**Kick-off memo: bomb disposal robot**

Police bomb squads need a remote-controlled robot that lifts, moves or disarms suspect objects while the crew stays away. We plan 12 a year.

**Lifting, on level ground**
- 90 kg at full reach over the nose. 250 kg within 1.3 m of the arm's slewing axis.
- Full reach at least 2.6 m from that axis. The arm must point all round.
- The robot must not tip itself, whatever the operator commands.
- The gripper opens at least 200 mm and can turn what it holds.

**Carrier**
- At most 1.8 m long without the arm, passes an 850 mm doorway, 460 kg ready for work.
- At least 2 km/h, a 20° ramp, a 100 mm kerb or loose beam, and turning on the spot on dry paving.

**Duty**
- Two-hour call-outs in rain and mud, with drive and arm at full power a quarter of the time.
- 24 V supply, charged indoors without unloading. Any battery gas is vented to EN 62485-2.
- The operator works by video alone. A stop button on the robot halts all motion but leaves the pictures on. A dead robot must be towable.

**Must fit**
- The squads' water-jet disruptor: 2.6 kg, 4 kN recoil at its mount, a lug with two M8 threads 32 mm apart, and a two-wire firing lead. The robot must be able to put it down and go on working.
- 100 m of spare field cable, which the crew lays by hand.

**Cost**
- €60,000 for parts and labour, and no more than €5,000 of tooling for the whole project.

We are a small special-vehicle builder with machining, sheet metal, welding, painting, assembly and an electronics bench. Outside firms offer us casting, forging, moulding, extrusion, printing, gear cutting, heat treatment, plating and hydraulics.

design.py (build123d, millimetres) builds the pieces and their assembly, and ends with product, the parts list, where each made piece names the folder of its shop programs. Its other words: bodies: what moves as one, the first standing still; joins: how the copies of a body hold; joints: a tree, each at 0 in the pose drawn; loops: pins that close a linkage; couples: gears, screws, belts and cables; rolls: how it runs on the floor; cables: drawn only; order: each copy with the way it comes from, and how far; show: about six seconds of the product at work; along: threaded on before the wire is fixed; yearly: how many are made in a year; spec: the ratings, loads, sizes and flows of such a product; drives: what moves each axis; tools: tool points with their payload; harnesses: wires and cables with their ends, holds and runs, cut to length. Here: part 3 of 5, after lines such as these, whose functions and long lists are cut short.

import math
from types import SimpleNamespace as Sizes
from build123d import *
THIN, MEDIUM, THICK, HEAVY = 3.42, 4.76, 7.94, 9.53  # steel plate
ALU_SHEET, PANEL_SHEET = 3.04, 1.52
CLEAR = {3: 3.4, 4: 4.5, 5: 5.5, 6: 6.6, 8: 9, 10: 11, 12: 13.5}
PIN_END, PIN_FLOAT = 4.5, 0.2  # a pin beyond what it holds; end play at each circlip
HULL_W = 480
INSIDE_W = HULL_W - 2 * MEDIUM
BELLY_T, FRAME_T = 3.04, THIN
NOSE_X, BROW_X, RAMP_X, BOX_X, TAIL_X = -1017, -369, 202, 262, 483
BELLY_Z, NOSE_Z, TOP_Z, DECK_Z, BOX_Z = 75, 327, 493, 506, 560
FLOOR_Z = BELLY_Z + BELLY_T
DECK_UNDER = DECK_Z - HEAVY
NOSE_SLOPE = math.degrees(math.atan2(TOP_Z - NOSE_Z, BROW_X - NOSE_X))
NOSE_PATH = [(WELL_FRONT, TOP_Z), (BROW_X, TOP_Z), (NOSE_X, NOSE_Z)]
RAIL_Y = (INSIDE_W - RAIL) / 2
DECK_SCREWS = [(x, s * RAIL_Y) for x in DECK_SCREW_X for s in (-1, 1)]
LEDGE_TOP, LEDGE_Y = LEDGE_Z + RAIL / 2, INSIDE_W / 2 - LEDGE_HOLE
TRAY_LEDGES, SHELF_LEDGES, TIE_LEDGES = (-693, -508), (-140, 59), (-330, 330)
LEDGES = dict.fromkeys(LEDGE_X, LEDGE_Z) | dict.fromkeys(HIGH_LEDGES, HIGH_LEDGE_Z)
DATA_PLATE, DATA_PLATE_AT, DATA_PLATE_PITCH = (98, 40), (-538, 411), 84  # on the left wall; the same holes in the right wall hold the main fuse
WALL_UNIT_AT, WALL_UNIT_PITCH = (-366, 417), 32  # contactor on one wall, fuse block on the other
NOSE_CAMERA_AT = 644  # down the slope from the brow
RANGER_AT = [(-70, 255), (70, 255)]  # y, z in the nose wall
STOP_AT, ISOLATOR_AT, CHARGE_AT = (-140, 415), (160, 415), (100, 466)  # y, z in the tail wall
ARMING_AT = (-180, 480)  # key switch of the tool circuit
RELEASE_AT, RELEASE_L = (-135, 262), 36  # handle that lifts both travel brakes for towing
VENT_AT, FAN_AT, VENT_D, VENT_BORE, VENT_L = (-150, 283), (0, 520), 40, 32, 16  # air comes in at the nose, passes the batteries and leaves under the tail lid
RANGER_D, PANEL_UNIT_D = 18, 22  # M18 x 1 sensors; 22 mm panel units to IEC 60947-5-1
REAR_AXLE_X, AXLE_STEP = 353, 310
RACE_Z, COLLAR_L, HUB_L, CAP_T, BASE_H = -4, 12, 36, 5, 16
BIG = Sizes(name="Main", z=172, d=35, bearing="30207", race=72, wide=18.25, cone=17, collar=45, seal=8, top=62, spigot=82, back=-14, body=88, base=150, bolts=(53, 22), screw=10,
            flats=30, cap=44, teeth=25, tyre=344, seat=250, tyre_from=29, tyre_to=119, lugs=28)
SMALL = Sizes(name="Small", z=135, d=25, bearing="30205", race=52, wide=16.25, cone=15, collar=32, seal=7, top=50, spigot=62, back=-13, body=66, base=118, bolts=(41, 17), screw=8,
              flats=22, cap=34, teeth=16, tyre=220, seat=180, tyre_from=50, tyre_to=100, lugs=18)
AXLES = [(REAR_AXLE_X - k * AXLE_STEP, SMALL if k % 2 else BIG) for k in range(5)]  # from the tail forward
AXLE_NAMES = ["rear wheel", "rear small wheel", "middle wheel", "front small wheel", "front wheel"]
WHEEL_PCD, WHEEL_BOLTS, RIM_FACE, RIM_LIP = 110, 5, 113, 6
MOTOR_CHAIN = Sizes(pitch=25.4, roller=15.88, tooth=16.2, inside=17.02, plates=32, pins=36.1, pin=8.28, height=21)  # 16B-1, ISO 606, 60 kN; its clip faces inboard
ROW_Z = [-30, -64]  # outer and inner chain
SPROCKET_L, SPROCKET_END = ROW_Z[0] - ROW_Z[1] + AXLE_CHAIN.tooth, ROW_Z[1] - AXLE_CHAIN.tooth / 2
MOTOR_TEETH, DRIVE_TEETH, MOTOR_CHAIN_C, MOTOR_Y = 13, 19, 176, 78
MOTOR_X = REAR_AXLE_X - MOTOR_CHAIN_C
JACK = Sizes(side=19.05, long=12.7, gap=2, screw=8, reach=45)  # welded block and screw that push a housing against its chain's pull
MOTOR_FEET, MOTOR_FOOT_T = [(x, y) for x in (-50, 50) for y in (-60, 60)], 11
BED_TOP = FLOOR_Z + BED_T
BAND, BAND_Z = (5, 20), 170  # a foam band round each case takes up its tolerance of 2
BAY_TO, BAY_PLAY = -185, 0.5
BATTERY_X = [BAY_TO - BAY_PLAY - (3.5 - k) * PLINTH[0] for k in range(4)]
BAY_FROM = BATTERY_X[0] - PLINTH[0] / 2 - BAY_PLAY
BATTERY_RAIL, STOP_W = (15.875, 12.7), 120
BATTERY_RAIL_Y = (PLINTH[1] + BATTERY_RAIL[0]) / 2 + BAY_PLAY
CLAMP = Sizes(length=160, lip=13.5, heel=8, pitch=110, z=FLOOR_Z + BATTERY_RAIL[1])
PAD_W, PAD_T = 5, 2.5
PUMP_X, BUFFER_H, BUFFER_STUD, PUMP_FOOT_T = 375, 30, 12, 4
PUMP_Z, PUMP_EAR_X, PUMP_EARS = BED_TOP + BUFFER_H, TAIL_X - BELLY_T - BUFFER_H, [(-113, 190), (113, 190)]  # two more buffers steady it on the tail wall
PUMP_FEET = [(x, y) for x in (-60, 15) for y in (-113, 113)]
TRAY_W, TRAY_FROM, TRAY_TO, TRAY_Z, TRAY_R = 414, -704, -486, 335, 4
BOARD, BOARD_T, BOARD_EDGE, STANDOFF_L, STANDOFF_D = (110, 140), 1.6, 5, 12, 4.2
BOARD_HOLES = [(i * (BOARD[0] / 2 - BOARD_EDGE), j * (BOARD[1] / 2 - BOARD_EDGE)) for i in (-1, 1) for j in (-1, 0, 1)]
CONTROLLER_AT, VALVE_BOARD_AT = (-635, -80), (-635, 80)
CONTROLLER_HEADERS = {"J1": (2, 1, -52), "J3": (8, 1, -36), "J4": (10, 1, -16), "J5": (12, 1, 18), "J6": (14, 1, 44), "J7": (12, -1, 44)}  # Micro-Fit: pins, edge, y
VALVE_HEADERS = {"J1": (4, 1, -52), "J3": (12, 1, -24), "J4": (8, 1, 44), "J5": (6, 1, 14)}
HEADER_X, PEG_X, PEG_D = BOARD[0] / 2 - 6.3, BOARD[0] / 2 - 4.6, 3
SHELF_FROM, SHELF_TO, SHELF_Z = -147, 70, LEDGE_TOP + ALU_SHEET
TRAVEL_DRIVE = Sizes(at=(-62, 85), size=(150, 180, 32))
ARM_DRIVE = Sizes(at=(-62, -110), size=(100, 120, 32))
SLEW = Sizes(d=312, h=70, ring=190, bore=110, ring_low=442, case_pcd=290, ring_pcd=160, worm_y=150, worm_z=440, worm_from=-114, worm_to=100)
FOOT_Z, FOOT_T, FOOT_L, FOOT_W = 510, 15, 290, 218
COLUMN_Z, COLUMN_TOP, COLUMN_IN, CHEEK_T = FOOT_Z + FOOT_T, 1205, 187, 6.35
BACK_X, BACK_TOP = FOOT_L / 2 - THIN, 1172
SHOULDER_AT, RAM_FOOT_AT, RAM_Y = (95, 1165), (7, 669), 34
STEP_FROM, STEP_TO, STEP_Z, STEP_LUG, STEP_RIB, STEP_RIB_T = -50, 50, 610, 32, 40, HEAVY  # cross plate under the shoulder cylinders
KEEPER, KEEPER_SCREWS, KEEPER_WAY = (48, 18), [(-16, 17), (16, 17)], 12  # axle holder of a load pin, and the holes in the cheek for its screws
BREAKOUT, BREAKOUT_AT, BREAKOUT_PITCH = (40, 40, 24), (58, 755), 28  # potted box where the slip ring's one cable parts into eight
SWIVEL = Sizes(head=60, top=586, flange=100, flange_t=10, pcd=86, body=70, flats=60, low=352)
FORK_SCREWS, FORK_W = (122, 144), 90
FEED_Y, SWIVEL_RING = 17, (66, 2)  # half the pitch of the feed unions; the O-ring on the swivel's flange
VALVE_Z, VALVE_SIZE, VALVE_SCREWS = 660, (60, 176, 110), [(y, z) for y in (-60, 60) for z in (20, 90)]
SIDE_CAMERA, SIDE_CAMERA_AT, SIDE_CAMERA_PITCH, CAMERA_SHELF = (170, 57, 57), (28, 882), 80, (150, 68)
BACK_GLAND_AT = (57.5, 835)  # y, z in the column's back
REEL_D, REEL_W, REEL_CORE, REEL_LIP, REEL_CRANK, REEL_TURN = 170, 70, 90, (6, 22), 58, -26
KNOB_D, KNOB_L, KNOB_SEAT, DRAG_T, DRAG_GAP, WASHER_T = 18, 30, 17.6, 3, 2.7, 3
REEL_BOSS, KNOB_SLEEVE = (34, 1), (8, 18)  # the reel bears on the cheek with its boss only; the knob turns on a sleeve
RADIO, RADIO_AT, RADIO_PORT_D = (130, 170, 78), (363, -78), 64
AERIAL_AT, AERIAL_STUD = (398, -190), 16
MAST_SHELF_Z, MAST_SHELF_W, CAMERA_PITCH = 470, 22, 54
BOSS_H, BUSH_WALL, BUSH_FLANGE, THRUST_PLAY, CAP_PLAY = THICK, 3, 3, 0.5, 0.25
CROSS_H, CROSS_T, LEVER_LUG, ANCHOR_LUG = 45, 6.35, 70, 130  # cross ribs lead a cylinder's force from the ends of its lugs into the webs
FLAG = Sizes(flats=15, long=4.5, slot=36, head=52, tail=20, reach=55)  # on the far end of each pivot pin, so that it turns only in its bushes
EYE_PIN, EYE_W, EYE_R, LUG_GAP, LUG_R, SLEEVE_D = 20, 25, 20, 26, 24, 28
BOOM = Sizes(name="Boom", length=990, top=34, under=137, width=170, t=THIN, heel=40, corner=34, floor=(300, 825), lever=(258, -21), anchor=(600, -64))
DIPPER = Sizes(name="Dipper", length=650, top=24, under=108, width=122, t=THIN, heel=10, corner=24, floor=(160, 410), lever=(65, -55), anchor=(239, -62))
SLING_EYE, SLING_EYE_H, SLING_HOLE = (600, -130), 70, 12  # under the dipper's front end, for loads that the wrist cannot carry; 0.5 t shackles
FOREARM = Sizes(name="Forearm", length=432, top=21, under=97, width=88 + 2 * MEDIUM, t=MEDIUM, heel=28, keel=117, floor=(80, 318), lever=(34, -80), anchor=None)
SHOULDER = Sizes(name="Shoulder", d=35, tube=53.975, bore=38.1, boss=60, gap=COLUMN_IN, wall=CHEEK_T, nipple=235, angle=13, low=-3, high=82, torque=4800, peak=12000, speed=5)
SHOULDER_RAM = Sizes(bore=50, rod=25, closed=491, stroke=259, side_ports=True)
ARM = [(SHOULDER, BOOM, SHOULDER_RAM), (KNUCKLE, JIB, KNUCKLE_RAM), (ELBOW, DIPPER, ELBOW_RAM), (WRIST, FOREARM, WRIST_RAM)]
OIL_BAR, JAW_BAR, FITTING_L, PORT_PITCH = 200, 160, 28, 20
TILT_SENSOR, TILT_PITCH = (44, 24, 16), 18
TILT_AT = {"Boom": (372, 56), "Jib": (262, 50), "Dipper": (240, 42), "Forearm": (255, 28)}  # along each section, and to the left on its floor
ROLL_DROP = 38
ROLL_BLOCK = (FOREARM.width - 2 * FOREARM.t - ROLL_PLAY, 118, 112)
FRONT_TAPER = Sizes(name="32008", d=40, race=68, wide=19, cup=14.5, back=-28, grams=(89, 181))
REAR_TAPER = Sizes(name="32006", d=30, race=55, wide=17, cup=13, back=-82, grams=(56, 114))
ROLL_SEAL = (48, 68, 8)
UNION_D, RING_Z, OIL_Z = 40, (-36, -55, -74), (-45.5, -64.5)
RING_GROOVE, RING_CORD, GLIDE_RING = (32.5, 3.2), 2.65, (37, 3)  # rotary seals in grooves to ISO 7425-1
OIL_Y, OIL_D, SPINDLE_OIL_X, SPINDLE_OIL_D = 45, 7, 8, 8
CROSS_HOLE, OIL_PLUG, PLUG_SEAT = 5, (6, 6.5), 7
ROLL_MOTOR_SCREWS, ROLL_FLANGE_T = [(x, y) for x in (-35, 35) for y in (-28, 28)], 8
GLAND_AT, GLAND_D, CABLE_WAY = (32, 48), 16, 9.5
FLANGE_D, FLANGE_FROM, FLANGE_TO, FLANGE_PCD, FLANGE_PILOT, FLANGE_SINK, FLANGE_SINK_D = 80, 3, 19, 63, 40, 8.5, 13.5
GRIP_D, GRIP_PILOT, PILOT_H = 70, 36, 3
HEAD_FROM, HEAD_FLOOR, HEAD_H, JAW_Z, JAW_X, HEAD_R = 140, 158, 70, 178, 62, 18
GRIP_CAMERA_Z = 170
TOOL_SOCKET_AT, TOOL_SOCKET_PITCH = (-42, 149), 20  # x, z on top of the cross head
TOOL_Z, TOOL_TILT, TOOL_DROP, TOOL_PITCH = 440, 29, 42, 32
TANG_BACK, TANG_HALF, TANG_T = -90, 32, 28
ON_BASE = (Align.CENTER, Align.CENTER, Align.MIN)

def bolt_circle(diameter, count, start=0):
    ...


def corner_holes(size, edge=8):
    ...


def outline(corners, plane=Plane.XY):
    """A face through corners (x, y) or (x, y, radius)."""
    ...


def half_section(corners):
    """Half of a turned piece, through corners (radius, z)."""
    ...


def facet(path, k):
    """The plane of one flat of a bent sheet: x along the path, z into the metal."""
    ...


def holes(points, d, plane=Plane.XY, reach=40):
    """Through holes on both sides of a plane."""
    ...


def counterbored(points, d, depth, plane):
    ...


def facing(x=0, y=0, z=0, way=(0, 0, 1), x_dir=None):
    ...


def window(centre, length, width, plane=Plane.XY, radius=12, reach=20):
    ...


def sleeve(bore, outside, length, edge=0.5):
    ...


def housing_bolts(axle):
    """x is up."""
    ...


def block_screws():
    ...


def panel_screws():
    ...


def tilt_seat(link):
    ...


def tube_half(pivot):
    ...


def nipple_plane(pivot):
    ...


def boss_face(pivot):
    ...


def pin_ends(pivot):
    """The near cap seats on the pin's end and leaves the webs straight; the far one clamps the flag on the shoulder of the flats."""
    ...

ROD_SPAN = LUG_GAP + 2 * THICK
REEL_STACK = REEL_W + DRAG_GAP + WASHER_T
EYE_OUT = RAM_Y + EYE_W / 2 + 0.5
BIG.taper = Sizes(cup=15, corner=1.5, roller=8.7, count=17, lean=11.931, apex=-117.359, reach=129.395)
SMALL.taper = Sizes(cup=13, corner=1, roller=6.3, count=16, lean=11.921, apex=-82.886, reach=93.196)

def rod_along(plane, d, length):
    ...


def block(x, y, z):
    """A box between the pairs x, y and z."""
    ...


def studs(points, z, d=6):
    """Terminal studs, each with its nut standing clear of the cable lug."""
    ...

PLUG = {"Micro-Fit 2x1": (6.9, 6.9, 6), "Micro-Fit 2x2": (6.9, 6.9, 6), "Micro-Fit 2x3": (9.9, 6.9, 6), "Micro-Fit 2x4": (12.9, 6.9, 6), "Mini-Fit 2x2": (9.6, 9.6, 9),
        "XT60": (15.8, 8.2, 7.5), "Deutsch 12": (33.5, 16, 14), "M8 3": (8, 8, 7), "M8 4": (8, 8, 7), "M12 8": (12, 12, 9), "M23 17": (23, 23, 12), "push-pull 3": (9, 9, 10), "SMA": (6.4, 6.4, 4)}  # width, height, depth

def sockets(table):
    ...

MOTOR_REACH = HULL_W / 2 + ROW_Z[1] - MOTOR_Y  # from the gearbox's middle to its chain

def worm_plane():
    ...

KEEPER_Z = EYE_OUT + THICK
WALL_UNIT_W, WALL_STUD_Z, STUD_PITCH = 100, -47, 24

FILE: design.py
def wall_unit(unit):
    """Its back lies on y = 0; the studs stand on a ledge along its foot."""
    half = len(unit.studs) * STUD_PITCH / 2
    with BuildPart() as part:
        block((-WALL_UNIT_W / 2, WALL_UNIT_W / 2), (0, unit.deep), (WALL_STUD_Z - 10, 35))
        block((-half, half), (0, unit.deep + 24), (WALL_STUD_Z - 10, WALL_STUD_Z))
        studs(unit.studs, WALL_STUD_Z, 8)
        sockets(unit.sockets)
        counterbored(bolt_circle(WALL_UNIT_PITCH, 2, 90), 6, 10, Plane.XZ)
    return part.part


TRAVEL_DRIVE.studs = [(-61, 27), (-61, -27), (61, -65), (61, -29), (61, 29), (61, 65)]  # supply, left and right motor
TRAVEL_DRIVE.sockets = {"CAN": ("Micro-Fit 2x2", facing(-75, -65, 16, (-1, 0, 0))), "left": ("Micro-Fit 2x3", facing(62, -90, 16, (0, -1, 0))),
                        "right": ("Micro-Fit 2x3", facing(75, 48, 16, (1, 0, 0)))}
ARM_DRIVE.studs = [(-36, 18), (-36, -18)]
ARM_DRIVE.sockets = {"CAN": ("Micro-Fit 2x2", facing(-50, 14, 16, (-1, 0, 0))), "turret": ("XT60", facing(-50, 50, 20, (-1, 0, 0))),
                     "encoder": ("Micro-Fit 2x3", facing(-50, 32, 16, (-1, 0, 0))), "roll": ("Mini-Fit 2x2", facing(34, -10, 32))}


def motor_drive(drive):
    with BuildPart() as part:
        Box(*drive.size, align=ON_BASE)
        fillet(part.edges().filter_by(Axis.Z), 4)
        with Locations((0, 0, drive.size[2])):
            with GridLocations(8, 0, 4, 1):
                Box(4, drive.size[1], 16, mode=Mode.SUBTRACT)  # cooling fins
        studs(drive.studs, drive.size[2])
        if drive is ARM_DRIVE:
            block((30, 38), (14, 36), (drive.size[2], drive.size[2] + 12))  # fuse of the roll channel
        sockets(drive.sockets)
        counterbored(corner_holes(drive.size), 5, 10, facing(way=(0, 0, -1)))
    return part.part


def circuit_board(headers):
    with BuildPart() as board:
        Box(*BOARD, BOARD_T, align=ON_BASE)
        holes(BOARD_HOLES, 3.2)
        holes({(edge * PEG_X, y + s * (pins > 6) * (0.75 * pins - 3.64)) for pins, edge, y in headers.values() for s in (-1, 1)}, PEG_D)
    return board.part


def make_controller_board():
    return circuit_board(CONTROLLER_HEADERS)


def make_valve_board():
    return circuit_board(VALVE_HEADERS)


def make_stop_button():
    with BuildPart() as button:
        revolve(half_section([(0, -13), (PANEL_UNIT_D / 2, -13), (PANEL_UNIT_D / 2, 0), (14.7, 0), (14.7, 8), (9, 8), (9, 14), (20, 14), (20, 28, 8), (0, 28)]), Axis.Z)
    return button.part


def make_arming_switch():
    with BuildPart() as switch:
        revolve(half_section([(0, -13), (PANEL_UNIT_D / 2, -13), (PANEL_UNIT_D / 2, 0), (14.7, 0), (14.7, 5, 2), (0, 5)]), Axis.Z)
        window((0, 0), 2.5, 9, facing(z=5), radius=0.5, reach=4)  # keyhole
    return switch.part


def make_stop_contacts():
    with BuildPart() as contacts:
        block((-19, 19), (-15, 15), (-47, -13))
    return contacts.part


ISOLATOR = Sizes(neck=23, front=13, deep=50, studs=[(-16, 21), (16, 21)], control=[(-22, -23), (23, -23), (23, -5)])  # main pole; charger, in and out of the second pole


def make_isolator_knob():
    with BuildPart() as knob:
        revolve(half_section([(0, -ISOLATOR.neck), (PANEL_UNIT_D / 2, -ISOLATOR.neck), (PANEL_UNIT_D / 2, 0), (16, 0), (16, 8, 2), (0, 8)]), Axis.Z)
        block((-21, 21), (-5, 5), (8, 25))
    return knob.part


def make_isolator_body():
    """z runs into the hull."""
    with BuildPart() as body:
        block((-33, 33), (-33, 33), (ISOLATOR.front, ISOLATOR.deep))
        counterbored([(0, 0)], PANEL_UNIT_D, ISOLATOR.neck - ISOLATOR.front, facing(z=ISOLATOR.front, way=(0, 0, -1)))
        studs(ISOLATOR.studs, ISOLATOR.deep, 8)
        studs(ISOLATOR.control, ISOLATOR.deep)
    return body.part


def make_release_handle():
    with BuildPart() as handle:
        revolve(half_section([(0, -RELEASE_L), (9, -RELEASE_L), (9, -13), (PANEL_UNIT_D / 2, -13), (PANEL_UNIT_D / 2, 0), (14, 0), (14, 3), (5, 3), (5, 12), (0, 12)]), Axis.Z)
        rod_along(facing(-35, 0, 12, (1, 0, 0)), 11, 70)
    return handle.part


def make_charging_socket():
    with BuildPart() as socket:
        revolve(half_section([(0, -24), (9, -24), (9, -13), (PANEL_UNIT_D / 2, -13), (PANEL_UNIT_D / 2, 0), (14, 0), (14, 4), (12, 4), (12, 16, 2), (0, 16)]), Axis.Z)
    return socket.part


def make_range_finder():
    with BuildPart() as sensor:
        revolve(half_section([(0, -40), (RANGER_D / 2, -40), (RANGER_D / 2, 0), (12, 0), (12, 3), (7, 3), (7, 2), (0, 2)]), Axis.Z)
    return sensor.part


TILT_SOCKETS = {name: ("M8 4", facing(s * TILT_SENSOR[0] / 2, 0, 9, (s, 0, 0))) for name, s in (("in", -1), ("out", 1))}


def make_tilt_sensor():
    with BuildPart() as sensor:
        Box(*TILT_SENSOR, align=ON_BASE)
        fillet(sensor.edges().filter_by(Axis.Z), 3)
        sockets(TILT_SOCKETS)
        counterbored(bolt_circle(TILT_PITCH, 2), 4, 8, facing(way=(0, 0, -1)))
    return sensor.part


def make_bus_terminator():
    depth = PLUG["M8 4"][2]
    with BuildPart() as terminator:
        revolve(half_section([(0, 0), (2.7, 0), (2.7, -depth), (4, -depth), (4, 0), (5.5, 0), (5.5, 23, 2), (0, 23)]), Axis.Z)
    return terminator.part


def make_breakout():
    """Its back lies on z = 0. Resin fills it to the brim, and seals and grips each jacket."""
    with BuildPart() as box:
        Box(*BREAKOUT, align=ON_BASE)
        fillet(box.edges().filter_by(Axis.Z), 3)
        counterbored(bolt_circle(BREAKOUT_PITCH, 2), 4, 7, facing(way=(0, 0, -1)))
    return box.part


TOOL_SOCKET = Sizes(foot=5, sockets={"line": ("M8 3", facing(-10, -20, 10, (-1, 0, 0))), "tool": ("push-pull 3", facing(0, -10, 23, (0, 1, 0)))})


def make_tool_socket():
    """Faces the tool along +y, so that the plug pulls straight off when the arm draws back from a tool that it has laid down."""
    with BuildPart() as socket:
        block((-10, 10), (-28, -10), (0, 34))
        fillet(socket.edges().filter_by(Axis.Y).group_by(Axis.Z)[-1], 6)
        block((-15, 15), (-12, 6), (0, TOOL_SOCKET.foot))
        sockets(TOOL_SOCKET.sockets)
        holes(bolt_circle(TOOL_SOCKET_PITCH, 2), CLEAR[4])
    return socket.part


def lens(plane, d):
    rod_along(plane, d, 5)
    counterbored([(0, 0)], d - 5, 4, plane.offset(5))


def make_nose_camera():
    head = Pos(0, 0, 26) * Rot(0, NOSE_SLOPE, 0)
    with BuildPart() as camera:
        revolve(half_section([(0, -14), (6, -14), (6, 0), (10, 0), (10, 4), (4.5, 6), (4.5, 32), (0, 32)]), Axis.Z)
        with BuildSketch(Plane(head).offset(2)):
            RectangleRounded(20, 44, 5)
        extrude(amount=66)
        lens(Plane(head * Pos(-7, 0, 44) * Rot(0, -90, 0)), 22)
    return camera.part


SIDE_CAMERA_SOCKETS = {"video": ("M8 3", facing(SIDE_CAMERA[0] / 2, 0, SIDE_CAMERA[2] / 2, (1, 0, 0)))}


def make_side_camera():
    length, width, height = SIDE_CAMERA
    with BuildPart() as camera:
        Box(length, width, height, align=ON_BASE)
        fillet(camera.edges().filter_by(Axis.X), 6)
        window((0, height / 2), width - 6, height - 6, facing(-length / 2, way=(1, 0, 0)), radius=4, reach=12)  # sunshade
        lens(facing(12 - length / 2, 0, height / 2, (-1, 0, 0)), 36)
        sockets(SIDE_CAMERA_SOCKETS)
        counterbored(bolt_circle(SIDE_CAMERA_PITCH, 2), 6, 10, facing(way=(0, 0, -1)))
    return camera.part


SMALL_CAMERA = Sizes(length=58, eye=42, foot=5, sockets={"video": ("M8 3", facing(-23, -14, 34, (-1, -0.3, -0.4), (-0.4, 0, 1)))})


def make_small_camera():
    """Looks along +y."""
    half = SMALL_CAMERA.length / 2
    with BuildPart() as camera:
        block((-20, 20), (-half, half), (SMALL_CAMERA.eye - 22, SMALL_CAMERA.eye + 22))
        fillet(camera.edges(), 7)
        Box(CAMERA_PITCH + 12, 20, SMALL_CAMERA.foot, align=ON_BASE)
        Box(22, 18, SMALL_CAMERA.eye, align=ON_BASE)
        lens(facing(0, half, SMALL_CAMERA.eye, (0, 1, 0)), 24)
        rod_along(SMALL_CAMERA.sockets["video"][1].offset(-10), 12, 10)
        sockets(SMALL_CAMERA.sockets)
        holes(bolt_circle(CAMERA_PITCH, 2), CLEAR[4], reach=SMALL_CAMERA.foot)
    return camera.part


RADIO_SOCKETS = {"data": ("M12 8", facing(-14, -RADIO_PORT_D / 2, 0, (0, 0, -1))), "aerial": ("SMA", facing(14, -RADIO_PORT_D / 2, 0, (0, 0, -1))),
                 "camera": ("M8 3", facing(-30, RADIO[1] / 2, 25, (0, 1, 0)))}


def make_radio():
    length, width, height = RADIO
    with BuildPart() as radio:
        Box(length, width, height, align=ON_BASE)
        fillet(radio.edges().filter_by(Axis.Z), 8)
        with BuildSketch(Plane.XY.offset(height - 26)):
            Rectangle(length, width)
            RectangleRounded(length - 3, width - 3, 7, mode=Mode.SUBTRACT)
        extrude(amount=2, mode=Mode.SUBTRACT)  # seam of the lid
        for d, high in ((16, 30), (7, 370)):  # control aerial
            rod_along(facing(45, width / 2 - 18, height), d, high)
        sockets(RADIO_SOCKETS)
        counterbored(corner_holes(RADIO, 12), 6, 10, facing(way=(0, 0, -1)))
    return radio.part


def make_video_aerial():
    with BuildPart() as aerial:
        revolve(half_section([(0, -20), (AERIAL_STUD / 2, -20), (AERIAL_STUD / 2, 0), (20, 0), (20, 220, 4), (8, 222), (8, 240), (6.5, 242), (5.5, 530, 4), (0, 530)]), Axis.Z)
    return aerial.part


def make_reel_cable():
    return sleeve(REEL_CORE, REEL_D - 12, REEL_W - sum(REEL_LIP) - 1, 3)


TOOL_LEAD = facing(58, 10, 0, (-0.3, 1, 0), (0, 0, 1))


def make_disruptor():
    """Its outside only. The origin lies between the screws of its lug, and it points along +x."""
    with BuildPart() as tool:
        revolve(outline([(-72, 0), (-72, 11), (-56, 11), (-56, 21), (-52, 24), (104, 24), (112, 18), (220, 18), (220, 12), (205, 12), (205, 0)], facing(y=-TOOL_DROP)), Axis((0, -TOOL_DROP, 0), (1, 0, 0)))
        rod_along(facing(52, -TOOL_DROP, 0, (1, 0, 0)), 60, 46)  # clamp of the sight
        extrude(outline([(52, 6), (52, -TOOL_DROP - 48, 18), (98, -TOOL_DROP - 48, 18), (98, 6)]), 9, both=True)
        rod_along(facing(40, -2, 0, (1, 0, 0)), 14, 152)  # laser sight
        rod_along(facing(180, -2, 0, (1, 0, 0)), 20, 14)
        rod_along(TOOL_LEAD.offset(-8), 8, 8)
        block((-24, 24), (-TOOL_DROP, 11), (TANG_T / 2, TANG_T / 2 + 15))  # lug
        counterbored(bolt_circle(TOOL_PITCH, 2), 8, 14, facing(z=TANG_T / 2, way=(0, 0, -1)))
    return tool.part


# ======== Where each copy stands, what it moves with, and the order in which it goes in
PLACES, BODIES, JOINS, JOINTS, LOOPS, COUPLES, DRIVES = {}, {"hull": []}, [], [], [], [], []
UPRIGHT = Plane.XZ.location  # for plates drawn in side view
OVER = Rot(180, 0, 0)
UP, DOWN, AHEAD, ASTERN = [0, 0, 1], [0, 0, -1], [-1, 0, 0], [1, 0, 0]
SIDES = {-1: "left", 1: "right"}


def spot(frame, x=0, y=0, z=0):
    return [round(v, 4) for v in (frame * Pos(x, y, z)).position]


def aim(frame, x=0, y=0, z=0):
    return [round(v, 6) for v in (frame * Pos(x, y, z)).position - frame.position]


def fit(name, body, *places):
    known = PLACES.setdefault(name, [])
    names = [f"{name}-{len(known) + k + 1}" for k in range(len(places))]
    known += places
    BODIES.setdefault(body, []).extend(names)
    return names


def join(how, these, those):
    JOINS.extend([a, b, how] for a in these for b in those)
    return these


def put(copies, way=None, travel=40):
    return {"put": copies, "from": way, "travel": travel} if way else {"put": copies}


def set_in(name, body, *places, travel=40):
    """Fits copies that come in along their own z."""
    return put(fit(name, body, *places), aim(places[0], z=1), travel)


def further(step, *moves):
    """The same step with the rest of its way, for what comes in through a hatch."""
    return {"put": step["put"], "path": [[step["travel"] * v for v in step["from"]], *moves]}


def built_aside(name, steps, way, travel):
    return [{"group": name, "steps": steps}, put(["@" + name], way, travel)]


def hinge(name, on, moves, frame, limits=None, **more):
    JOINTS.append({"name": name, "type": "hinge", "on": on, "moves": moves, "at": spot(frame), "axis": aim(frame, z=1), **({"range": list(limits)} if limits else {}), **more})


def both_ways(frame, distance):
    """Two frames that face outward, on each side of this one."""
    return [frame * turn * Pos(0, 0, distance) for turn in (OVER, Rot())]


def both_plates(frame, gap, t):
    return [frame * Pos(0, 0, z) for z in (-gap / 2 - t, gap / 2)]


def across(x, y, z, way=1):
    return facing(x, y, z, (0, way, 0), UP).location

def pinned(name, body, frame, d, span):
    """A pin and its two circlips."""
    pin = set_in(name, body, frame, travel=span + 100)
    return [pin, *[put(join("snap", fit(f"Circlip {d}", body, end * Rot(0, 0, 90)), pin["put"]), aim(end, z=1), PIN_END + 1) for end in both_ways(frame, span / 2 + PIN_FLOAT)]]


NOSE_TAB = Pos(-880, -INSIDE_W / 2, 305)


def jack_frame(s, k):
    """Where a jack screw meets its housing: ahead of the rear one, and behind the others."""
    (x, axle), way = AXLES[k], 1 if k else -1
    return facing(x + way * axle.base / 2, s * (HULL_W + JACK.side) / 2, axle.z, (way, 0, 0), UP).location


def weld_hull():
    belly = fit("Belly", "hull", UPRIGHT)
    steps = [put(belly),
             put(join("weld", fit("Bed plate", "hull", Pos(0, 0, FLOOR_Z)), belly), UP),
             put(join("weld", fit("Battery stop", "hull", *[Pos(x + s * BATTERY_RAIL[0] / 2, -STOP_W / 2, FLOOR_Z) * Rot(0, 0, 90) for x, s in zip((BAY_FROM, BAY_TO), SIDES)]), belly), UP),
             put(join("weld", fit("Battery rail", "hull", *[Pos(BAY_FROM, s * BATTERY_RAIL_Y, FLOOR_Z) for s in SIDES]), belly), UP)]
    plates = join("weld", fit("Side plate", "hull", *both_plates(UPRIGHT, INSIDE_W, MEDIUM)[::-1]), belly)
    for s, plate in zip(SIDES, plates):
        steps += [put([plate], [0, s, 0]), put(join("weld", fit("Deck rail", "hull", Pos(0, s * RAIL_Y, TOP_Z)), [plate]), UP),
                  put(join("weld", fit("Jack block", "hull", *[jack_frame(s, k) * Pos(0, 0, JACK.gap) for k in range(len(AXLES))]), [plate]), [0, s, 0])]
    steps.append(put(join("weld", fit("Tie tab", "hull", NOSE_TAB), plates[:1]), [0, 1, 0]))
    steps += [put(join("weld", fit(name, "hull", UPRIGHT), plates + belly), UP) for name in ("Nose frame", "Tail frame")]
    for s in SIDES:
        steps += [further(put(fit("Ledge", "hull", across(x, s * INSIDE_W / 2, z, s)), [0, -s, 0], 55), [-x, 0, 0]) for x, z in LEDGES.items()]
        steps.append(set_in("Ledge screw", "hull", *[across(x, s * HULL_W / 2, z, s) for x, z in LEDGES.items()]))
        for k in range(len(AXLES)):
            tip = jack_frame(s, k)
            jack = [put(fit("Jack screw", "hull", tip * Pos(0, 0, JACK.reach))), put(fit("Jack nut", "hull", tip * Pos(0, 0, JACK.gap + JACK.long)), aim(tip, z=-1))]
            group, step = built_aside(f"{SIDES[s]} jack {k + 1}", jack, aim(tip, z=1), 20)
            steps += [group, further(step, [0, s * 30, 0])]
    return steps


def capped(name, body, frame):
    return [set_in(name, body, frame, travel=15), set_in("Cap screw", body, frame * Pos(0, 0, CAP_T), travel=25)]


def bearing(name, fixed, turning, frame, way, pressed_in):
    rings = join("press", fit(name + " outer ring", fixed, frame), pressed_in) + fit(name + " inner ring", turning, frame)
    return put(rings, aim(frame, z=way))


def fit_axle(s, k):
    """One axle: the steps up to its sprocket, and those of its wheel."""
    (x, axle), body = AXLES[k], f"{SIDES[s]} {AXLE_NAMES[k]}"
    kind, wall = axle.name, across(x, s * HULL_W / 2, axle.z, s)
    turned = wall * Rot(0, 0, (k // 2 + 1) * 360 / axle.teeth)
    hinge(body, "hull", body, across(x, s * (HULL_W + axle.top) / 2, axle.z))
    housing = fit(kind + " housing", "hull", wall)
    outer = bearing("Bearing " + axle.bearing, "hull", body, wall * Pos(0, 0, axle.top - axle.wide), 1, housing)
    inner = bearing("Bearing " + axle.bearing, "hull", body, wall * Pos(0, 0, RACE_Z + axle.wide) * OVER, 1, housing)  # the tapers stand back to back
    seals = [wall * Pos(0, 0, axle.top + 1), wall * Pos(0, 0, RACE_Z - 1) * OVER]
    cartridge = [put(housing), outer, put(fit(kind + " bearing spacer", body, wall * Pos(0, 0, RACE_Z + axle.cone)), [0, -s, 0], 60), inner,
                 *[put(join("press", fit(kind + " axle seal", "hull", seal), housing), aim(seal, z=1)) for seal in seals],
                 put(join("press", fit(kind + " axle", body, turned), [outer["put"][1], inner["put"][1]]), [0, s, 0], 150),
                 put(fit(kind + " sprocket spacer", body, wall * Pos(0, 0, SPROCKET_END + SPROCKET_L)), [0, -s, 0], 75)]
    nuts = fit(kind + " nut plate", "hull", *[wall * Pos(i * axle.bolts[0], 0, -MEDIUM) * OVER for i in (-1, 1)])
    sprocket = {0: "Drive", len(AXLES) - 1: "Front"}.get(k, kind) + " sprocket"
    steps = [*built_aside(body + " cartridge", cartridge, [0, s, 0], 90), further(put(nuts, [0, -s, 0], 22), [0, 0, 12], [0, -s * 70, 0], [-x, 0, 0]),
             set_in(kind + " housing screw", "hull", *[wall * Pos(*p, BASE_H) for p in housing_bolts(axle)], travel=35),
             further(put(fit(sprocket, body, turned), [0, -s, 0], SPROCKET_L), [0, 0, 12], [0, -s * 16, 0], [-x, 0, 0]),
             *[further(step, [0, -s * 10, 0], [-x, 0, 0]) for step in capped(kind + " axle cap", body, wall * Pos(0, 0, SPROCKET_END) * OVER)]]
    rim = fit(kind + " rim", body, turned)
    shod = built_aside(body, [put(rim), put(join("press", fit(kind + " tyre", body, turned), rim), [0, -s, 0], 100)], [0, s, 0], 100)
    cap = capped(kind + " axle cap", body, wall * Pos(0, 0, axle.top + COLLAR_L + HUB_L))
    if axle is SMALL:
        return steps, shod + cap
    return steps, [set_in("Hub", body, turned), *cap, *shod, set_in("Wheel bolt", body, *[turned * Pos(*p, RIM_FACE) for p in bolt_circle(WHEEL_PCD, WHEEL_BOLTS)])]


def copy_in(body, name):
    return next(c for c in BODIES[body] if c.rpartition("-")[0].endswith(name))


def fit_drive(s):
    """The gearmotor of one side, and its five chains."""
    body, wheels = SIDES[s] + " motor shaft", [f"{SIDES[s]} {name}" for name in AXLE_NAMES]
    at, row = Pos(MOTOR_X, s * MOTOR_Y, BIG.z), across(MOTOR_X, s * (MOTOR_Y + MOTOR_REACH), BIG.z, s)
    hinge(body, "hull", body, across(MOTOR_X, s * MOTOR_Y, BIG.z))
    motor = fit("Travel motor", "hull", at) + fit("Travel motor shaft", body, row)
    # 3.82 Nm x 66 x 19/13 x 0.93 at 79 A; the peak is at the drive's 120 A. Turning on the spot on dry paving takes 300 Nm
    DRIVES.append({"joint": wheels[0], "by": motor, "rated": 340, "peak": 500, "speed": 250, "brake": True})
    steps = [{"group": body, "steps": [put(motor), set_in("Motor sprocket", body, row), *capped("Main axle cap", body, row * Pos(0, 0, MOTOR_CHAIN.tooth / 2))]},
             {"put": ["@" + body], "path": [[0, 0, 125], [-43, 0, 0], [0, 0, 30], [-28, 0, 0], [0, 0, 300]]},
             *[further(set_in(name, "hull", *[Pos(MOTOR_X + x, s * MOTOR_Y + y, BED_TOP + MOTOR_FOOT_T + z) for x, y in MOTOR_FEET], travel=280), [-65, 0, 0])
               for name, z in (("Motor washer", 0), ("Motor screw", 2))]]
    chains = fit("Motor chain", "hull", across(REAR_AXLE_X, s * (HULL_W / 2 + ROW_Z[1]), BIG.z, -1))
    COUPLES.append({"follows": body, "drive": wheels[0], "between": [copy_in(body, "sprocket"), copy_in(wheels[0], "sprocket")], "belt": chains[0]})
    for k in range(4):
        chains += fit("Axle chain", "hull", across(AXLES[k + k % 2][0], s * (HULL_W / 2 + ROW_Z[k % 2]), BIG.z, 1 if k % 2 else -1))
        COUPLES.append({"follows": wheels[k + 1], "drive": wheels[k], "between": [copy_in(wheels[k + 1], "sprocket"), copy_in(wheels[k], "sprocket")], "belt": chains[-1]})
    return steps + [{"put": chains, "in_place": "opened"}]


PUMP_AT = Pos(PUMP_X, 0, PUMP_Z)
BATTERY_AT = [Pos(x, 0, FLOOR_Z) for x in BATTERY_X]
DATA_PLATE_FRAME, FUSE_AT = (UPRIGHT * Pos(*DATA_PLATE_AT, z) * Rot(0, 0, NOSE_SLOPE) for z in (HULL_W / 2, -INSIDE_W / 2))
FUSE_BLOCK_AT, CONTACTOR_AT = (Pos(WALL_UNIT_AT[0], s * INSIDE_W / 2, WALL_UNIT_AT[1]) * Rot(0, 0, 90 + 90 * s) for s in SIDES)
STOP_FRAME, ISOLATOR_FRAME, CHARGE_FRAME, ARMING_FRAME, FAN_FRAME = (facing(TAIL_X, *at, ASTERN).location for at in (STOP_AT, ISOLATOR_AT, CHARGE_AT, ARMING_AT, FAN_AT))
NOSE_CAMERA_FRAME = UPRIGHT * facet(NOSE_PATH, 1).location * Pos(NOSE_CAMERA_AT, 0) * Rot(0, 180, 0)
BOARD_Z = TRAY_Z - ALU_SHEET + STANDOFF_L


def through_wall(name, nut, frame, wall, travel=24, *way):
    return [set_in(name, "hull", frame, travel=45), further(set_in(nut, "hull", frame * Pos(0, 0, -wall) * OVER, travel=travel), *way)]


def fit_clamp(frame, way):
    clamp = fit("Battery clamp", "hull", frame)
    pad = join("glue", fit("Battery pad", "hull", frame * Pos(-CLAMP.length / 2, PAD_W / 2 - CLAMP.lip, -PAD_T)), clamp)
    group, step = built_aside(clamp[0].lower(), [put(clamp), put(pad, DOWN)], UP, 20)
    return [group, further(step, *way), further(set_in("Battery clamp screw", "hull", *[frame * Pos(*p, THIN) for p in bolt_circle(CLAMP.pitch, 2)], travel=20), *way)]


def fit_power():
    steps = [*through_wall("Stop button", "Panel nut", STOP_FRAME, BELLY_T), put(fit("Stop contacts", "hull", STOP_FRAME), AHEAD),
             *through_wall("Isolator knob", "Panel nut", ISOLATOR_FRAME, BELLY_T), set_in("Isolator body", "hull", ISOLATOR_FRAME * OVER),
             *through_wall("Charging socket", "Panel nut", CHARGE_FRAME, BELLY_T),
             *through_wall("Arming switch", "Panel nut", ARMING_FRAME, BELLY_T), put(fit("Arming contacts", "hull", ARMING_FRAME), AHEAD),
             *through_wall("Vent", "Vent nut", facing(NOSE_X, *VENT_AT, AHEAD, (0, -1, 0)).location, BELLY_T, 190, [0, 0, 150]), *through_wall("Vent fan", "Vent nut", FAN_FRAME, BELLY_T)]
    steps += through_wall("Release handle", "Panel nut", facing(TAIL_X, *RELEASE_AT, ASTERN).location, BELLY_T, 70, [0, 0, 25], [0, -15, 0], [0, 0, 300])
    for at in RANGER_AT:
        steps += through_wall("Range finder", "Range finder nut", facing(NOSE_X, *at, AHEAD).location, BELLY_T, 45, [0, at[0], 0], [145, 0, 0], [0, 0, 180])
    ears = [facing(PUMP_EAR_X, y, PUMP_Z + z, ASTERN).location for y, z in PUMP_EARS]
    pump = [set_in("Pump buffer", "hull", *[PUMP_AT * Pos(*p, -BUFFER_H) for p in PUMP_FEET]), put(fit("Wall buffer", "hull", *ears), AHEAD),
            set_in("Wall buffer screw", "hull", *[ear * Pos(0, 0, BUFFER_H + BELLY_T) for ear in ears]), set_in("Pump unit", "hull", PUMP_AT, travel=450),
            set_in("Pump screw", "hull", *[PUMP_AT * Pos(*p, PUMP_FOOT_T) for p in PUMP_FEET]), set_in("Pump screw", "hull", *[ear * Pos(0, 0, -PUMP_FOOT_T) * OVER for ear in ears])]
    clamps = [[Pos(x, s * BATTERY_RAIL_Y, CLAMP.z) * Rot(0, 0, 90 - 90 * s) for s in SIDES] for x in BATTERY_X]
    to_hatch = [[[BATTERY_X[0] - x, 0, 0]] * (k > 0) + [[0, 0, 380]] for k, x in enumerate(BATTERY_X)]
    steps += [step for k in (3, 2, 1) for frame in clamps[k] for step in fit_clamp(frame, to_hatch[k])]
    batteries = fit("Battery", "hull", *BATTERY_AT)
    for k in (3, 2, 1, 0):
        band = join("glue", fit("Battery band", "hull", BATTERY_AT[k] * Pos(0, 0, BAND_Z)), [batteries[k]])
        steps += [{"group": f"battery {k + 1}", "steps": [put([batteries[k]]), put(band, UP, 60)]}, {"put": [f"@battery {k + 1}"], "path": to_hatch[k]}]
    steps += [step for frame in clamps[0] for step in fit_clamp(frame, [aim(frame, y=6), *to_hatch[0]])]
    steps += through_wall("Nose camera", "Camera nut", NOSE_CAMERA_FRAME, FRAME_T, 16, [0, 110, 0], [75, 0, 0], [0, 0, 100])
    shelf = [put(fit("Drive shelf", "hull", Pos(0, 0, LEDGE_TOP)))]
    for name, drive in (("Travel drive", TRAVEL_DRIVE), ("Arm drive", ARM_DRIVE)):
        shelf += [set_in(name, "hull", Pos(*drive.at, SHELF_Z)), set_in("Drive screw", "hull", *[Pos(*drive.at, LEDGE_TOP) * Pos(*p) * OVER for p in corner_holes(drive.size)])]
    return pump + steps + built_aside("shelf", shelf, UP, 220) + [set_in("Tray screw", "hull", *[Pos(x, s * LEDGE_Y, SHELF_Z) for x in SHELF_LEDGES for s in SIDES])]


def fit_boards():
    steps = []
    for name, frame in (("Fuse block", FUSE_BLOCK_AT), ("Contactor", CONTACTOR_AT)):
        steps += [further(put(fit(name, "hull", frame), AHEAD), aim(frame, y=50), [-130, 0, 0]),
                  set_in("Wall screw", "hull", *[frame * UPRIGHT * Pos(*p, MEDIUM) for p in bolt_circle(WALL_UNIT_PITCH, 2, 90)])]
    tray, posts = fit("Board tray", "hull", Plane.YZ.location), [Pos(*at, BOARD_Z) * Pos(*p) for at in (CONTROLLER_AT, VALVE_BOARD_AT) for p in BOARD_HOLES]
    return [*steps, {"group": "tray", "steps": [put(tray), put(join("press", fit("Standoff", "hull", *[p * Pos(0, 0, -STANDOFF_L) for p in posts]), tray), DOWN, 15),
                                                set_in("Controller board", "hull", Pos(*CONTROLLER_AT, BOARD_Z)), set_in("Valve board", "hull", Pos(*VALVE_BOARD_AT, BOARD_Z)),
                                                set_in("Board screw", "hull", *[p * Pos(0, 0, BOARD_T) for p in posts])]},
            put(["@tray"], UP, 200), set_in("Tray screw", "hull", *[Pos(x, s * LEDGE_Y, SHELF_Z) for x in TRAY_LEDGES for s in SIDES])]


def fit_fuse():
    points = bolt_circle(DATA_PLATE_PITCH, 2)
    return [further(set_in("Main fuse", "hull", FUSE_AT), [0, 0, 100]), set_in("Fuse screw", "hull", *[FUSE_AT * Pos(*p, -MEDIUM) * OVER for p in points]),
            set_in("Data plate", "hull", DATA_PLATE_FRAME), set_in("Data plate screw", "hull", *[DATA_PLATE_FRAME * Pos(*p, PANEL_SHEET) for p in points]),
            further(set_in("Data plate nut", "hull", *[DATA_PLATE_FRAME * Pos(*p, -MEDIUM) * OVER for p in points]), [0, 0, 100])]


def section_frame(x, z, angle=0):
    return facing(x, 0, z, (0, 1, 0), AHEAD).location * Rot(0, 0, angle)


FRAME = {"Boom": section_frame(*SHOULDER_AT, SHOULDER.angle)}
for (_, before, _), (pivot, link, _) in zip(ARM, ARM[1:]):
    FRAME[link.name] = FRAME[before.name] * Pos(before.length, 0) * Rot(0, 0, pivot.angle)
FRAME["Turret"] = section_frame(0, 0)
ROLL_FRAME = FRAME["Forearm"] * Pos(FOREARM.length, -ROLL_DROP) * Rot(0, 90, 0)
TABS = {"Turret": [(-66, 648, 90), (-50, 850, 90), (-48, 985, 90)], "Boom": [(200, -108, -15), (545, -108, 0), (785, -108, 12)], "Jib": [(140, -84, -10), (380, -106, 10)],
        "Dipper": [(130, -76, -8), (410, -8, 4)], "Forearm": [(121, 2, 8)]}  # x, y and slope in the section
TAB_AT = {}


def tab_frames(name, inside):
    """For each tab, on the left and the right wall: x along the lines, y out from the wall."""
    return [[FRAME[name] * Pos(x, y) * Rot(0, 0, slope) * Plane((0, 0, s * inside / 2), (s, 0, 0), (0, 1, 0)).location for s in SIDES] for x, y, slope in TABS[name]]


def cross_ribs(name, section, welded_to, top, *backs):
    """Ribs across a section, by their upper edge and their rear faces."""
    return join("weld", fit(name, section.lower(), *[FRAME[section] * Plane((x, top, 0), (0, -1, 0), (1, 0, 0)).location for x in backs]), welded_to)


def flag_frame(name, pivot):
    """On the far boss of the column or section that carries the pivot; x runs to the flag's post."""
    at = section_frame(*SHOULDER_AT, -90) if name == "Turret" else FRAME[name] * Pos(next(link.length for _, link, _ in ARM if link.name == name), 0) * Rot(0, 0, 180)
    return at * Pos(0, 0, boss_face(pivot))


def weld_walls(name, walls, inside, pivot, at):
    """The two side walls of a column or section, each with its boss and tie tabs."""
    steps = []
    for k, s in enumerate(SIDES):
        frames = [pair[k] for pair in tab_frames(name, inside)]
        tabs = join("weld", fit("Tie tab", name.lower(), *frames), [walls[k]])
        TAB_AT.update({(name, n, s): tab for n, tab in enumerate(zip(tabs, frames))})
        parts = [put([walls[k]]), put(tabs, [0, -s, 0])]
        if pivot:
            parts.append(put(join("weld", fit(pivot.name + " boss", name.lower(), both_ways(at, pivot.gap / 2 + pivot.wall)[k]), [walls[k]]), [0, s, 0]))
        if pivot and s > 0:
            parts.append(put(join("weld", fit("Flag post", name.lower(), flag_frame(name, pivot) * Pos(FLAG.reach, 0, -BOSS_H)), [walls[k]]), [0, s, 0]))
        steps += built_aside(f"{SIDES[s]} {name.lower()} wall", parts, [0, s, 0], 40)
    return steps


SIDE_CAMERA_FRAME = {s: Pos(SIDE_CAMERA_AT[0], s * (COLUMN_IN / 2 + CHEEK_T + CAMERA_SHELF[1] / 2), SIDE_CAMERA_AT[1]) for s in SIDES}
VALVE_AT = Pos(BACK_X, 0, VALVE_Z)
BREAKOUT_FRAME = facing(BREAKOUT_AT[0], -COLUMN_IN / 2, BREAKOUT_AT[1], (0, 1, 0), AHEAD).location
REEL_FRAME = UPRIGHT * Pos(*RAM_FOOT_AT, COLUMN_IN / 2 + CHEEK_T)
LUG_FRAME = section_frame(*RAM_FOOT_AT, 180)


def fit_turret():
    foot, step = fit("Column foot", "turret", Pos(0, 0, FOOT_Z)), fit("Column step", "turret", Pos(STEP_FROM, 0, STEP_Z))
    lugs = join("weld", fit("Column lug", "turret", *both_plates(LUG_FRAME, LUG_GAP, THICK), *both_plates(LUG_FRAME, 2 * EYE_OUT, THICK)), step)
    ribs = cross_ribs("Column rib", "Turret", lugs + step, STEP_Z + HEAVY + STEP_RIB, -RAM_FOOT_AT[0] - STEP_LUG - STEP_RIB_T, STEP_LUG - RAM_FOOT_AT[0])
    cheeks = join("weld", fit("Column cheek", "turret", *both_plates(UPRIGHT, COLUMN_IN, CHEEK_T)[::-1]), step + ribs + foot)
    column = [put(step), put(lugs, UP), put(ribs, UP, 60), *weld_walls("Turret", cheeks, COLUMN_IN, SHOULDER, section_frame(*SHOULDER_AT)), put(foot, DOWN),
              put(join("weld", fit("Column back", "turret", Pos(BACK_X, 0) * Plane.YZ.location), cheeks + foot), ASTERN),
              put(join("weld", fit("Column front", "turret", UPRIGHT), cheeks + foot), AHEAD), put(join("weld", fit("Reel axle", "turret", REEL_FRAME), cheeks[:1]), [0, -1, 0])]
    column += [put(join("weld", fit("Camera shelf", "turret", SIDE_CAMERA_FRAME[s] * Rot(0, 0, 90 - 90 * s)), [cheek]), [0, s, 0]) for s, cheek in zip(SIDES, cheeks)]
    worm, fork = worm_plane().location, Pos(0, 0, DECK_UNDER - SLEW.h - MEDIUM) * Rot(0, 0, -90)
    hinge("turret", "hull", "turret", Pos(0, 0, DECK_UNDER), (-180, 180))
    hinge("turret worm", "hull", "turret worm", worm)
    gear = fit("Slewing case", "hull", Pos()) + fit("Slewing ring", "turret", Pos()) + fit("Slewing worm", "turret worm", worm)
    motor = fit("Turret motor", "hull", worm) + fit("Turret motor shaft", "turret worm", worm)
    COUPLES.append({"follows": "turret worm", "drive": "turret", "ratio": 60, "between": [gear[2], gear[1]], "unit": True})
    DRIVES.append({"joint": "turret", "by": motor, "rated": 800, "peak": 1500, "speed": 15, "brake": True})
    swivel = [put(fit("Swivel rotor", "turret", Pos()) + fit("Swivel body", "hull", Pos())), set_in("Swivel O-ring", "turret", Pos(0, 0, FOOT_Z - 0.385 * SWIVEL_RING[1]), travel=90)]
    deck = [put(fit("Deck", "hull", Pos(0, 0, DECK_UNDER))), put(gear, DOWN),
            set_in("Slewing case screw", "hull", *[Pos(*p, DECK_Z) for p in bolt_circle(SLEW.case_pcd, 12, 15)]), *built_aside("column", column, UP, 40),
            set_in("Slewing ring screw", "turret", *[Pos(*p, SLEW.ring_low) * OVER for p in bolt_circle(SLEW.ring_pcd, 12, 15)], travel=100),
            *built_aside("swivel", swivel, DOWN, 180),
            *[further(set_in("Swivel screw", "turret", Pos(x, y, FOOT_Z - SWIVEL.flange_t) * OVER, travel=100), [0, y / 2, -70]) for x, y in bolt_circle(SWIVEL.pcd, 4, 45)],
            put(fit("Torque fork", "hull", fork), [0, -1, 0], 70), set_in("Fork screw", "hull", *[fork * Pos(x, 0) * OVER for x in FORK_SCREWS])]
    steps = [set_in("Deck seal", "hull", Pos(0, 0, TOP_Z)), set_in("Deck spacer", "hull", *[Pos(*p, TOP_Z) for p in DECK_SCREWS]),
             *built_aside("turret", deck, UP, 160), set_in("Deck screw", "hull", *[Pos(*p, DECK_Z) for p in DECK_SCREWS]),
             {"put": motor, "path": [[-35, 0, 0], [0, 0, -20], [-295, 0, 0], [0, 0, 150]]},
             set_in("Turret motor screw", "hull", *[worm * Pos(*p, 8) for p in corner_holes((80, 80), 7)]),
             set_in("Valve bank", "turret", VALVE_AT, travel=600),
             set_in("Valve screw", "turret", *[facing(FOOT_L / 2, y, VALVE_Z + z, ASTERN).location for y, z in VALVE_SCREWS]),
             set_in("Cable gland", "turret", *[facing(FOOT_L / 2, s * BACK_GLAND_AT[0], BACK_GLAND_AT[1], ASTERN).location for s in SIDES]),
             further(set_in("Breakout", "turret", BREAKOUT_FRAME), [-220, 0, 0]),
             set_in("Cover screw", "turret", *[BREAKOUT_FRAME * Pos(*p, -CHEEK_T) * OVER for p in bolt_circle(BREAKOUT_PITCH, 2)])]
    for frame in SIDE_CAMERA_FRAME.values():
        steps += [set_in("Side camera", "turret", frame), set_in("Side camera screw", "turret", *[frame * Pos(*p, -MEDIUM) * OVER for p in bolt_circle(SIDE_CAMERA_PITCH, 2)])]
    return steps


RAM_FRAME, TILT_FRAME = {}, {}


def fit_ram(pivot, ram, on, moves, anchor, lever, side=0):
    """A cylinder between two pins; it closes a loop with the pivot that it works. Gives the group in which it gets its bushes."""
    name, reach = f"{SIDES.get(side, '')} {pivot.name.lower()}".strip(), lever.position - anchor.position
    frame = RAM_FRAME[name] = Plane(anchor.position + Vector(0, side * RAM_Y, 0), reach, (0, side or 1, 0)).location
    eye, out = frame * Pos(reach.length, 0), reach.length - ram.closed
    hinge(name + " barrel", on, name + " barrel", frame)
    JOINTS.append({"name": name + " rod", "type": "slide", "on": name + " barrel", "moves": name + " rod", "at": spot(eye), "axis": aim(frame, x=1), "range": [-out, ram.stroke - out]})
    LOOPS.append({"between": [name + " rod", moves], "at": spot(eye), "axis": [0, 1, 0]})
    unit = fit(pivot.name + " barrel", name + " barrel", frame) + fit(pivot.name + " rod", name + " rod", eye)
    steps = [put(unit)]
    for part, copy, at in zip((" barrel", " rod"), unit, (frame, eye)):
        steps.append(put(join("press", fit("Eye bush", name + part, at * Pos(0, 0, -EYE_W / 2)), [copy]), aim(frame, z=-1), 60))
    return {"group": name + " cylinder", "steps": steps}


def fit_section(k):
    pivot, link, ram = ARM[k]
    before, following = ARM[k - 1][1] if k else None, ARM[k + 1][0] if k < 3 else None
    name, body, on, frame = link.name, link.name.lower(), before.name.lower() if k else "turret", FRAME[link.name]
    inside, lever, below = link.width - 2 * link.t, frame * Pos(*link.lever), aim(frame, y=-1)
    top, tube = fit(name + " top", body, frame * Pos(0, link.top) * Rot(90, 0, 0)), fit(pivot.name + " tube", body, frame)
    webs = join("weld", fit(name + " web", body, *both_plates(frame, inside, link.t)), top + tube)
    if link is BOOM:
        lugs, ribs = [], []
        for lug, at, behind, ahead in (("Boom lug", link.lever, LEVER_LUG, LEVER_LUG), ("Boom anchor", link.anchor, ANCHOR_LUG, LUG_R)):
            lugs += fit(lug, body, *both_plates(frame * Pos(*at), LUG_GAP, THICK))
            ribs += cross_ribs("Boom rib", name, lugs[-2:] + top + webs, link.top - THIN, at[0] - behind - CROSS_T, at[0] + ahead)
    else:
        lugs = join("weld", fit(name + " spine", body, *both_plates(frame, LUG_GAP, THICK)), tube)
        if link is FOREARM:  # low, so that cables and hoses pass over it
            ribs = cross_ribs("Forearm rib", name, lugs + webs, link.lever[1] + CROSS_H - 1, link.lever[0] + LUG_R)
        else:
            ribs = cross_ribs(name + " rib", name, lugs + top + webs, link.top - THIN, link.anchor[0] + LUG_R)
    floor = Pos(link.floor[0], -link.under)
    if link is FOREARM:
        floor = Pos(link.heel, -link.keel) * Rot(0, 0, math.degrees(math.atan2(link.keel - link.under, link.length - link.heel))) * Pos(link.floor[0] - link.heel, 0)
    steps = [put(top), put(join("weld", lugs, top), below), put(ribs, below, 130), *weld_walls(name, webs, inside, following, frame * Pos(link.length, 0)),
             put(tube, [0, 1, 0], pivot.gap), put(join("weld", fit(name + " bottom", body, frame * floor * Rot(-90, 0, 0)), webs), below)]
    if link is DIPPER:
        eyes = fit("Dipper eye", body, *both_plates(frame * Pos(*SLING_EYE), link.width, THICK))
        steps += [put(join("weld", [eye], [web]), below) for eye, web in zip(eyes, webs)]
    steps += [put(join("press", fit(pivot.name + " bush", body, end), tube), aim(end, z=1)) for end in both_ways(frame, tube_half(pivot))]
    steps.append(set_in("Grease nipple", body, frame * nipple_plane(pivot).location))
    sensor = TILT_FRAME[name] = frame * floor * Rot(-90, 0, 0) * tilt_seat(link).location
    mouth = link.floor[1] + 28 if link is FOREARM else link.floor[0] - 25
    steps += [further(set_in("Tilt sensor", body, sensor, travel=1), aim(sensor, x=mouth - TILT_AT[name][0]), aim(sensor, z=-60)),
              set_in("Cover screw", body, *[sensor * Pos(*p, -THIN) * OVER for p in bolt_circle(TILT_PITCH, 2)])]
    if link is FOREARM:
        steps.append(set_in("Bus terminator", body, sensor * TILT_SOCKETS["out"][1].location, travel=180))
    hinge(pivot.name.lower(), on, body, frame, (pivot.low - pivot.angle, pivot.high - pivot.angle))
    if before:
        anchor = FRAME[before.name] * Pos(*before.anchor)
        cylinder = fit_ram(pivot, ram, on, body, anchor, lever)
        steps += [cylinder, put(["@" + cylinder["group"]], aim(frame, x=-1), 130), *pinned("Rod pin", body, lever, EYE_PIN, ROD_SPAN)]
        steps = built_aside(body, steps, aim(FRAME[before.name], x=1), 520) + pinned(before.name + " pin", on, anchor, EYE_PIN, before.width)
    else:
        cylinder, more = fit_shoulder_rams(lever)
        steps = more[0] + built_aside(body, steps, aim(RAM_FRAME["right shoulder"], x=1), 200) + more[1]
    # A cylinder's lever changes with the angle: rated is its push on the shortest, peak on the longest; it pulls with 0.6 to 0.8 of that. Its holding valve is the brake
    # The shoulder's figures are for both cylinders: 5280 Nm at the top of its range; lower down, the relief valve keeps it to the peak
    DRIVES.append({"joint": pivot.name.lower(), "by": cylinder["steps"][0]["put"], "rated": pivot.torque, "peak": pivot.peak, "speed": pivot.speed, "brake": True})
    flag = flag_frame(on.capitalize(), pivot)
    return [*steps, set_in(pivot.name + " pin", on, flag * Pos(0, 0, -boss_face(pivot)), travel=pivot.gap + 50), set_in("Pin flag", on, flag),
            *capped(pivot.name + " cap", on, frame * Pos(0, 0, pin_ends(pivot)[0]) * OVER), *capped(pivot.name + " cap", on, flag * Pos(0, 0, MEDIUM)),
            set_in("Flag screw", on, flag * Pos(FLAG.reach, 0, MEDIUM))]


def fit_shoulder_rams(lever):
    """Each cylinder stands on a load pin between two lugs; the cable reel turns on an axle in line with them."""
    anchor = section_frame(*RAM_FOOT_AT)
    rams = [fit_ram(SHOULDER, SHOULDER_RAM, "turret", "boom", anchor, lever, s) for s in SIDES]
    hub = REEL_FRAME * Rot(0, 0, REEL_TURN)
    reel, brake = fit("Reel", "reel", hub), set_in("Drag washer", "turret", hub * Pos(0, 0, REEL_W))
    hinge("reel", "turret", "reel", hub, holds_by=brake["put"] + reel)
    crank = hub * Pos(REEL_CRANK, 0, REEL_W)
    hinge("reel knob", "reel", "reel knob", crank)
    below = [*rams, *[put(["@" + ram["group"]], aim(RAM_FRAME["right shoulder"], x=1), 400) for ram in rams]]
    for s, keeper in zip(SIDES, both_plates(LUG_FRAME, 2 * KEEPER_Z, MEDIUM)):
        below += [put(fit("Load sensor", "turret", LUG_FRAME if s > 0 else LUG_FRAME * OVER), [0, 1, 0], 200),
                  further(put(fit("Keeper plate", "turret", keeper), DOWN, 4), [0, s * 28.5, 0], [0, 0, 25], [-90, 0, 0], [0, 0, 60], [-100, 0, 0]),
                  set_in("Keeper screw", "turret", *[keeper * Pos(*p) * (Pos(0, 0, MEDIUM) if s > 0 else OVER) for p in KEEPER_SCREWS], travel=60)]
    below += [*built_aside("reel", [put(reel), set_in("Knob sleeve", "reel", crank), set_in("Reel knob", "reel knob", crank), set_in("Knob screw", "reel", crank * Pos(0, 0, KNOB_SLEEVE[1])),
                                    {"put": join("linked", fit("Reel cable", "reel", hub * Pos(0, 0, REEL_LIP[0] + 0.5)), reel), "in_place": "wound"}], [0, -1, 0], 90),
              brake, set_in("Reel washer", "turret", hub * Pos(0, 0, REEL_W + DRAG_GAP)),
              put(join("snap", fit(f"Circlip {EYE_PIN}", "turret", hub * Pos(0, 0, REEL_STACK)), ["Reel axle-1"]), [0, -1, 0], PIN_END + 1)]
    above = [put(fit("Boom sleeve", "boom", *both_ways(lever, EYE_OUT)), aim(lever, y=-1), 135), *pinned("Boom pin", "boom", lever, EYE_PIN, BOOM.width)]
    return rams[0], (below, above)


GRIP_CAMERA_FRAME, TOOL_SOCKET_FRAME = (ROLL_FRAME * facing(x, HEAD_H / 2, z, (0, 1, 0), AHEAD).location for x, z in ((0, GRIP_CAMERA_Z), TOOL_SOCKET_AT))

def fit_roll():
    frame, out, back = ROLL_FRAME, aim(ROLL_FRAME, z=1), aim(ROLL_FRAME, z=-1)
    rear = frame * Pos(0, 0, -ROLL_BLOCK[2])
    front_seat, rear_seat = frame * Pos(0, 0, FRONT_TAPER.back), frame * Pos(0, 0, REAR_TAPER.back) * OVER
    hinge("gripper roll", "forearm", "gripper", frame, (-180, 180))  # the loop of the camera cable allows one turn, to which the absolute encoder keeps it
    housing, spindle = fit("Roll housing", "forearm", frame), fit("Roll spindle", "gripper", frame)
    cylinder = fit("Jaw barrel", "gripper", frame) + fit("Jaw rod", "jaw rod", frame)
    motor = fit("Roll motor", "forearm", rear) + fit("Roll motor output", "gripper", rear)
    DRIVES.append({"joint": "gripper roll", "by": motor, "rated": 80, "peak": 120, "speed": 48, "brake": True})
    DRIVES.append({"joint": "jaws", "by": cylinder, "rated": 700, "peak": 750, "speed": 7.5, "brake": True})  # on each jaw when shut, and more when open
    shaft = [put(cylinder), put(fit("Port O-ring", "gripper", *[frame * Pos(*p, FLANGE_TO + PILOT_H + 0.575) for p in bolt_circle(2 * SPINDLE_OIL_X, 2)]), back), put(spindle, back),
             set_in("Flange screw", "gripper", *[frame * Pos(*p, FLANGE_FROM + FLANGE_SINK) * OVER for p in bolt_circle(FLANGE_PCD, 6)]),
             put(join("press", fit("Roll seal", "forearm", frame * Pos(0, 0, -ROLL_SEAL[2] - 0.5)), housing), back, 145),
             put(join("press", fit("Bearing 32008 inner ring", "gripper", front_seat), spindle), back, 135)]
    shaft += [put(fit(name, "gripper", frame * Pos(0, 0, z + offset)), back, 110) for z in RING_Z for name, offset in (("Union O-ring", 0), ("Glide ring", -GLIDE_RING[1] / 2))]
    plugs = fit("Oil plug", "forearm", *[frame * facing(s * PORT_PITCH / 2, ROLL_BLOCK[1] / 2 - PLUG_SEAT, z, (0, 1, 0)).location for s, z in zip(SIDES, OIL_Z)])
    steps = [put(housing), put(join("press", plugs, housing), aim(frame, y=1)),  # they slip in and are then spread by their balls
             put(join("press", fit("Bearing 32008 outer ring", "forearm", front_seat), housing), out), put(join("press", fit("Bearing 32006 outer ring", "forearm", rear_seat), housing), back),
             set_in("Twin gland", "forearm", frame * Pos(*GLAND_AT))]
    steps += [set_in("Port fitting", "forearm", rear * Pos(s * PORT_PITCH / 2, OIL_Y) * OVER) for s in SIDES]
    steps += [*built_aside("spindle", shaft, out, 150), set_in("Bearing 32006 inner ring", "gripper", rear_seat, travel=65), set_in("Spindle nut", "gripper", rear_seat * Pos(0, 0, REAR_TAPER.wide), travel=45),
              put(motor, back), set_in("Roll motor screw", "forearm", *[rear * Pos(*p, -ROLL_FLANGE_T) * OVER for p in ROLL_MOTOR_SCREWS]), *fit_jaws()]
    steps = built_aside("roll unit", steps, out, 300)
    for s, panel in zip(SIDES, both_plates(FRAME["Forearm"], FOREARM.width, PANEL_SHEET)):
        outward = Pos(0, 0, PANEL_SHEET) if s > 0 else OVER
        steps += [put(fit("Forearm panel", "forearm", panel), [0, s, 0]), set_in("Roll housing screw", "forearm", *[panel * Pos(*p) * outward for p in block_screws()]),
                  set_in("Panel screw", "forearm", *[panel * Pos(*p) * outward for p in panel_screws()])]
    return steps
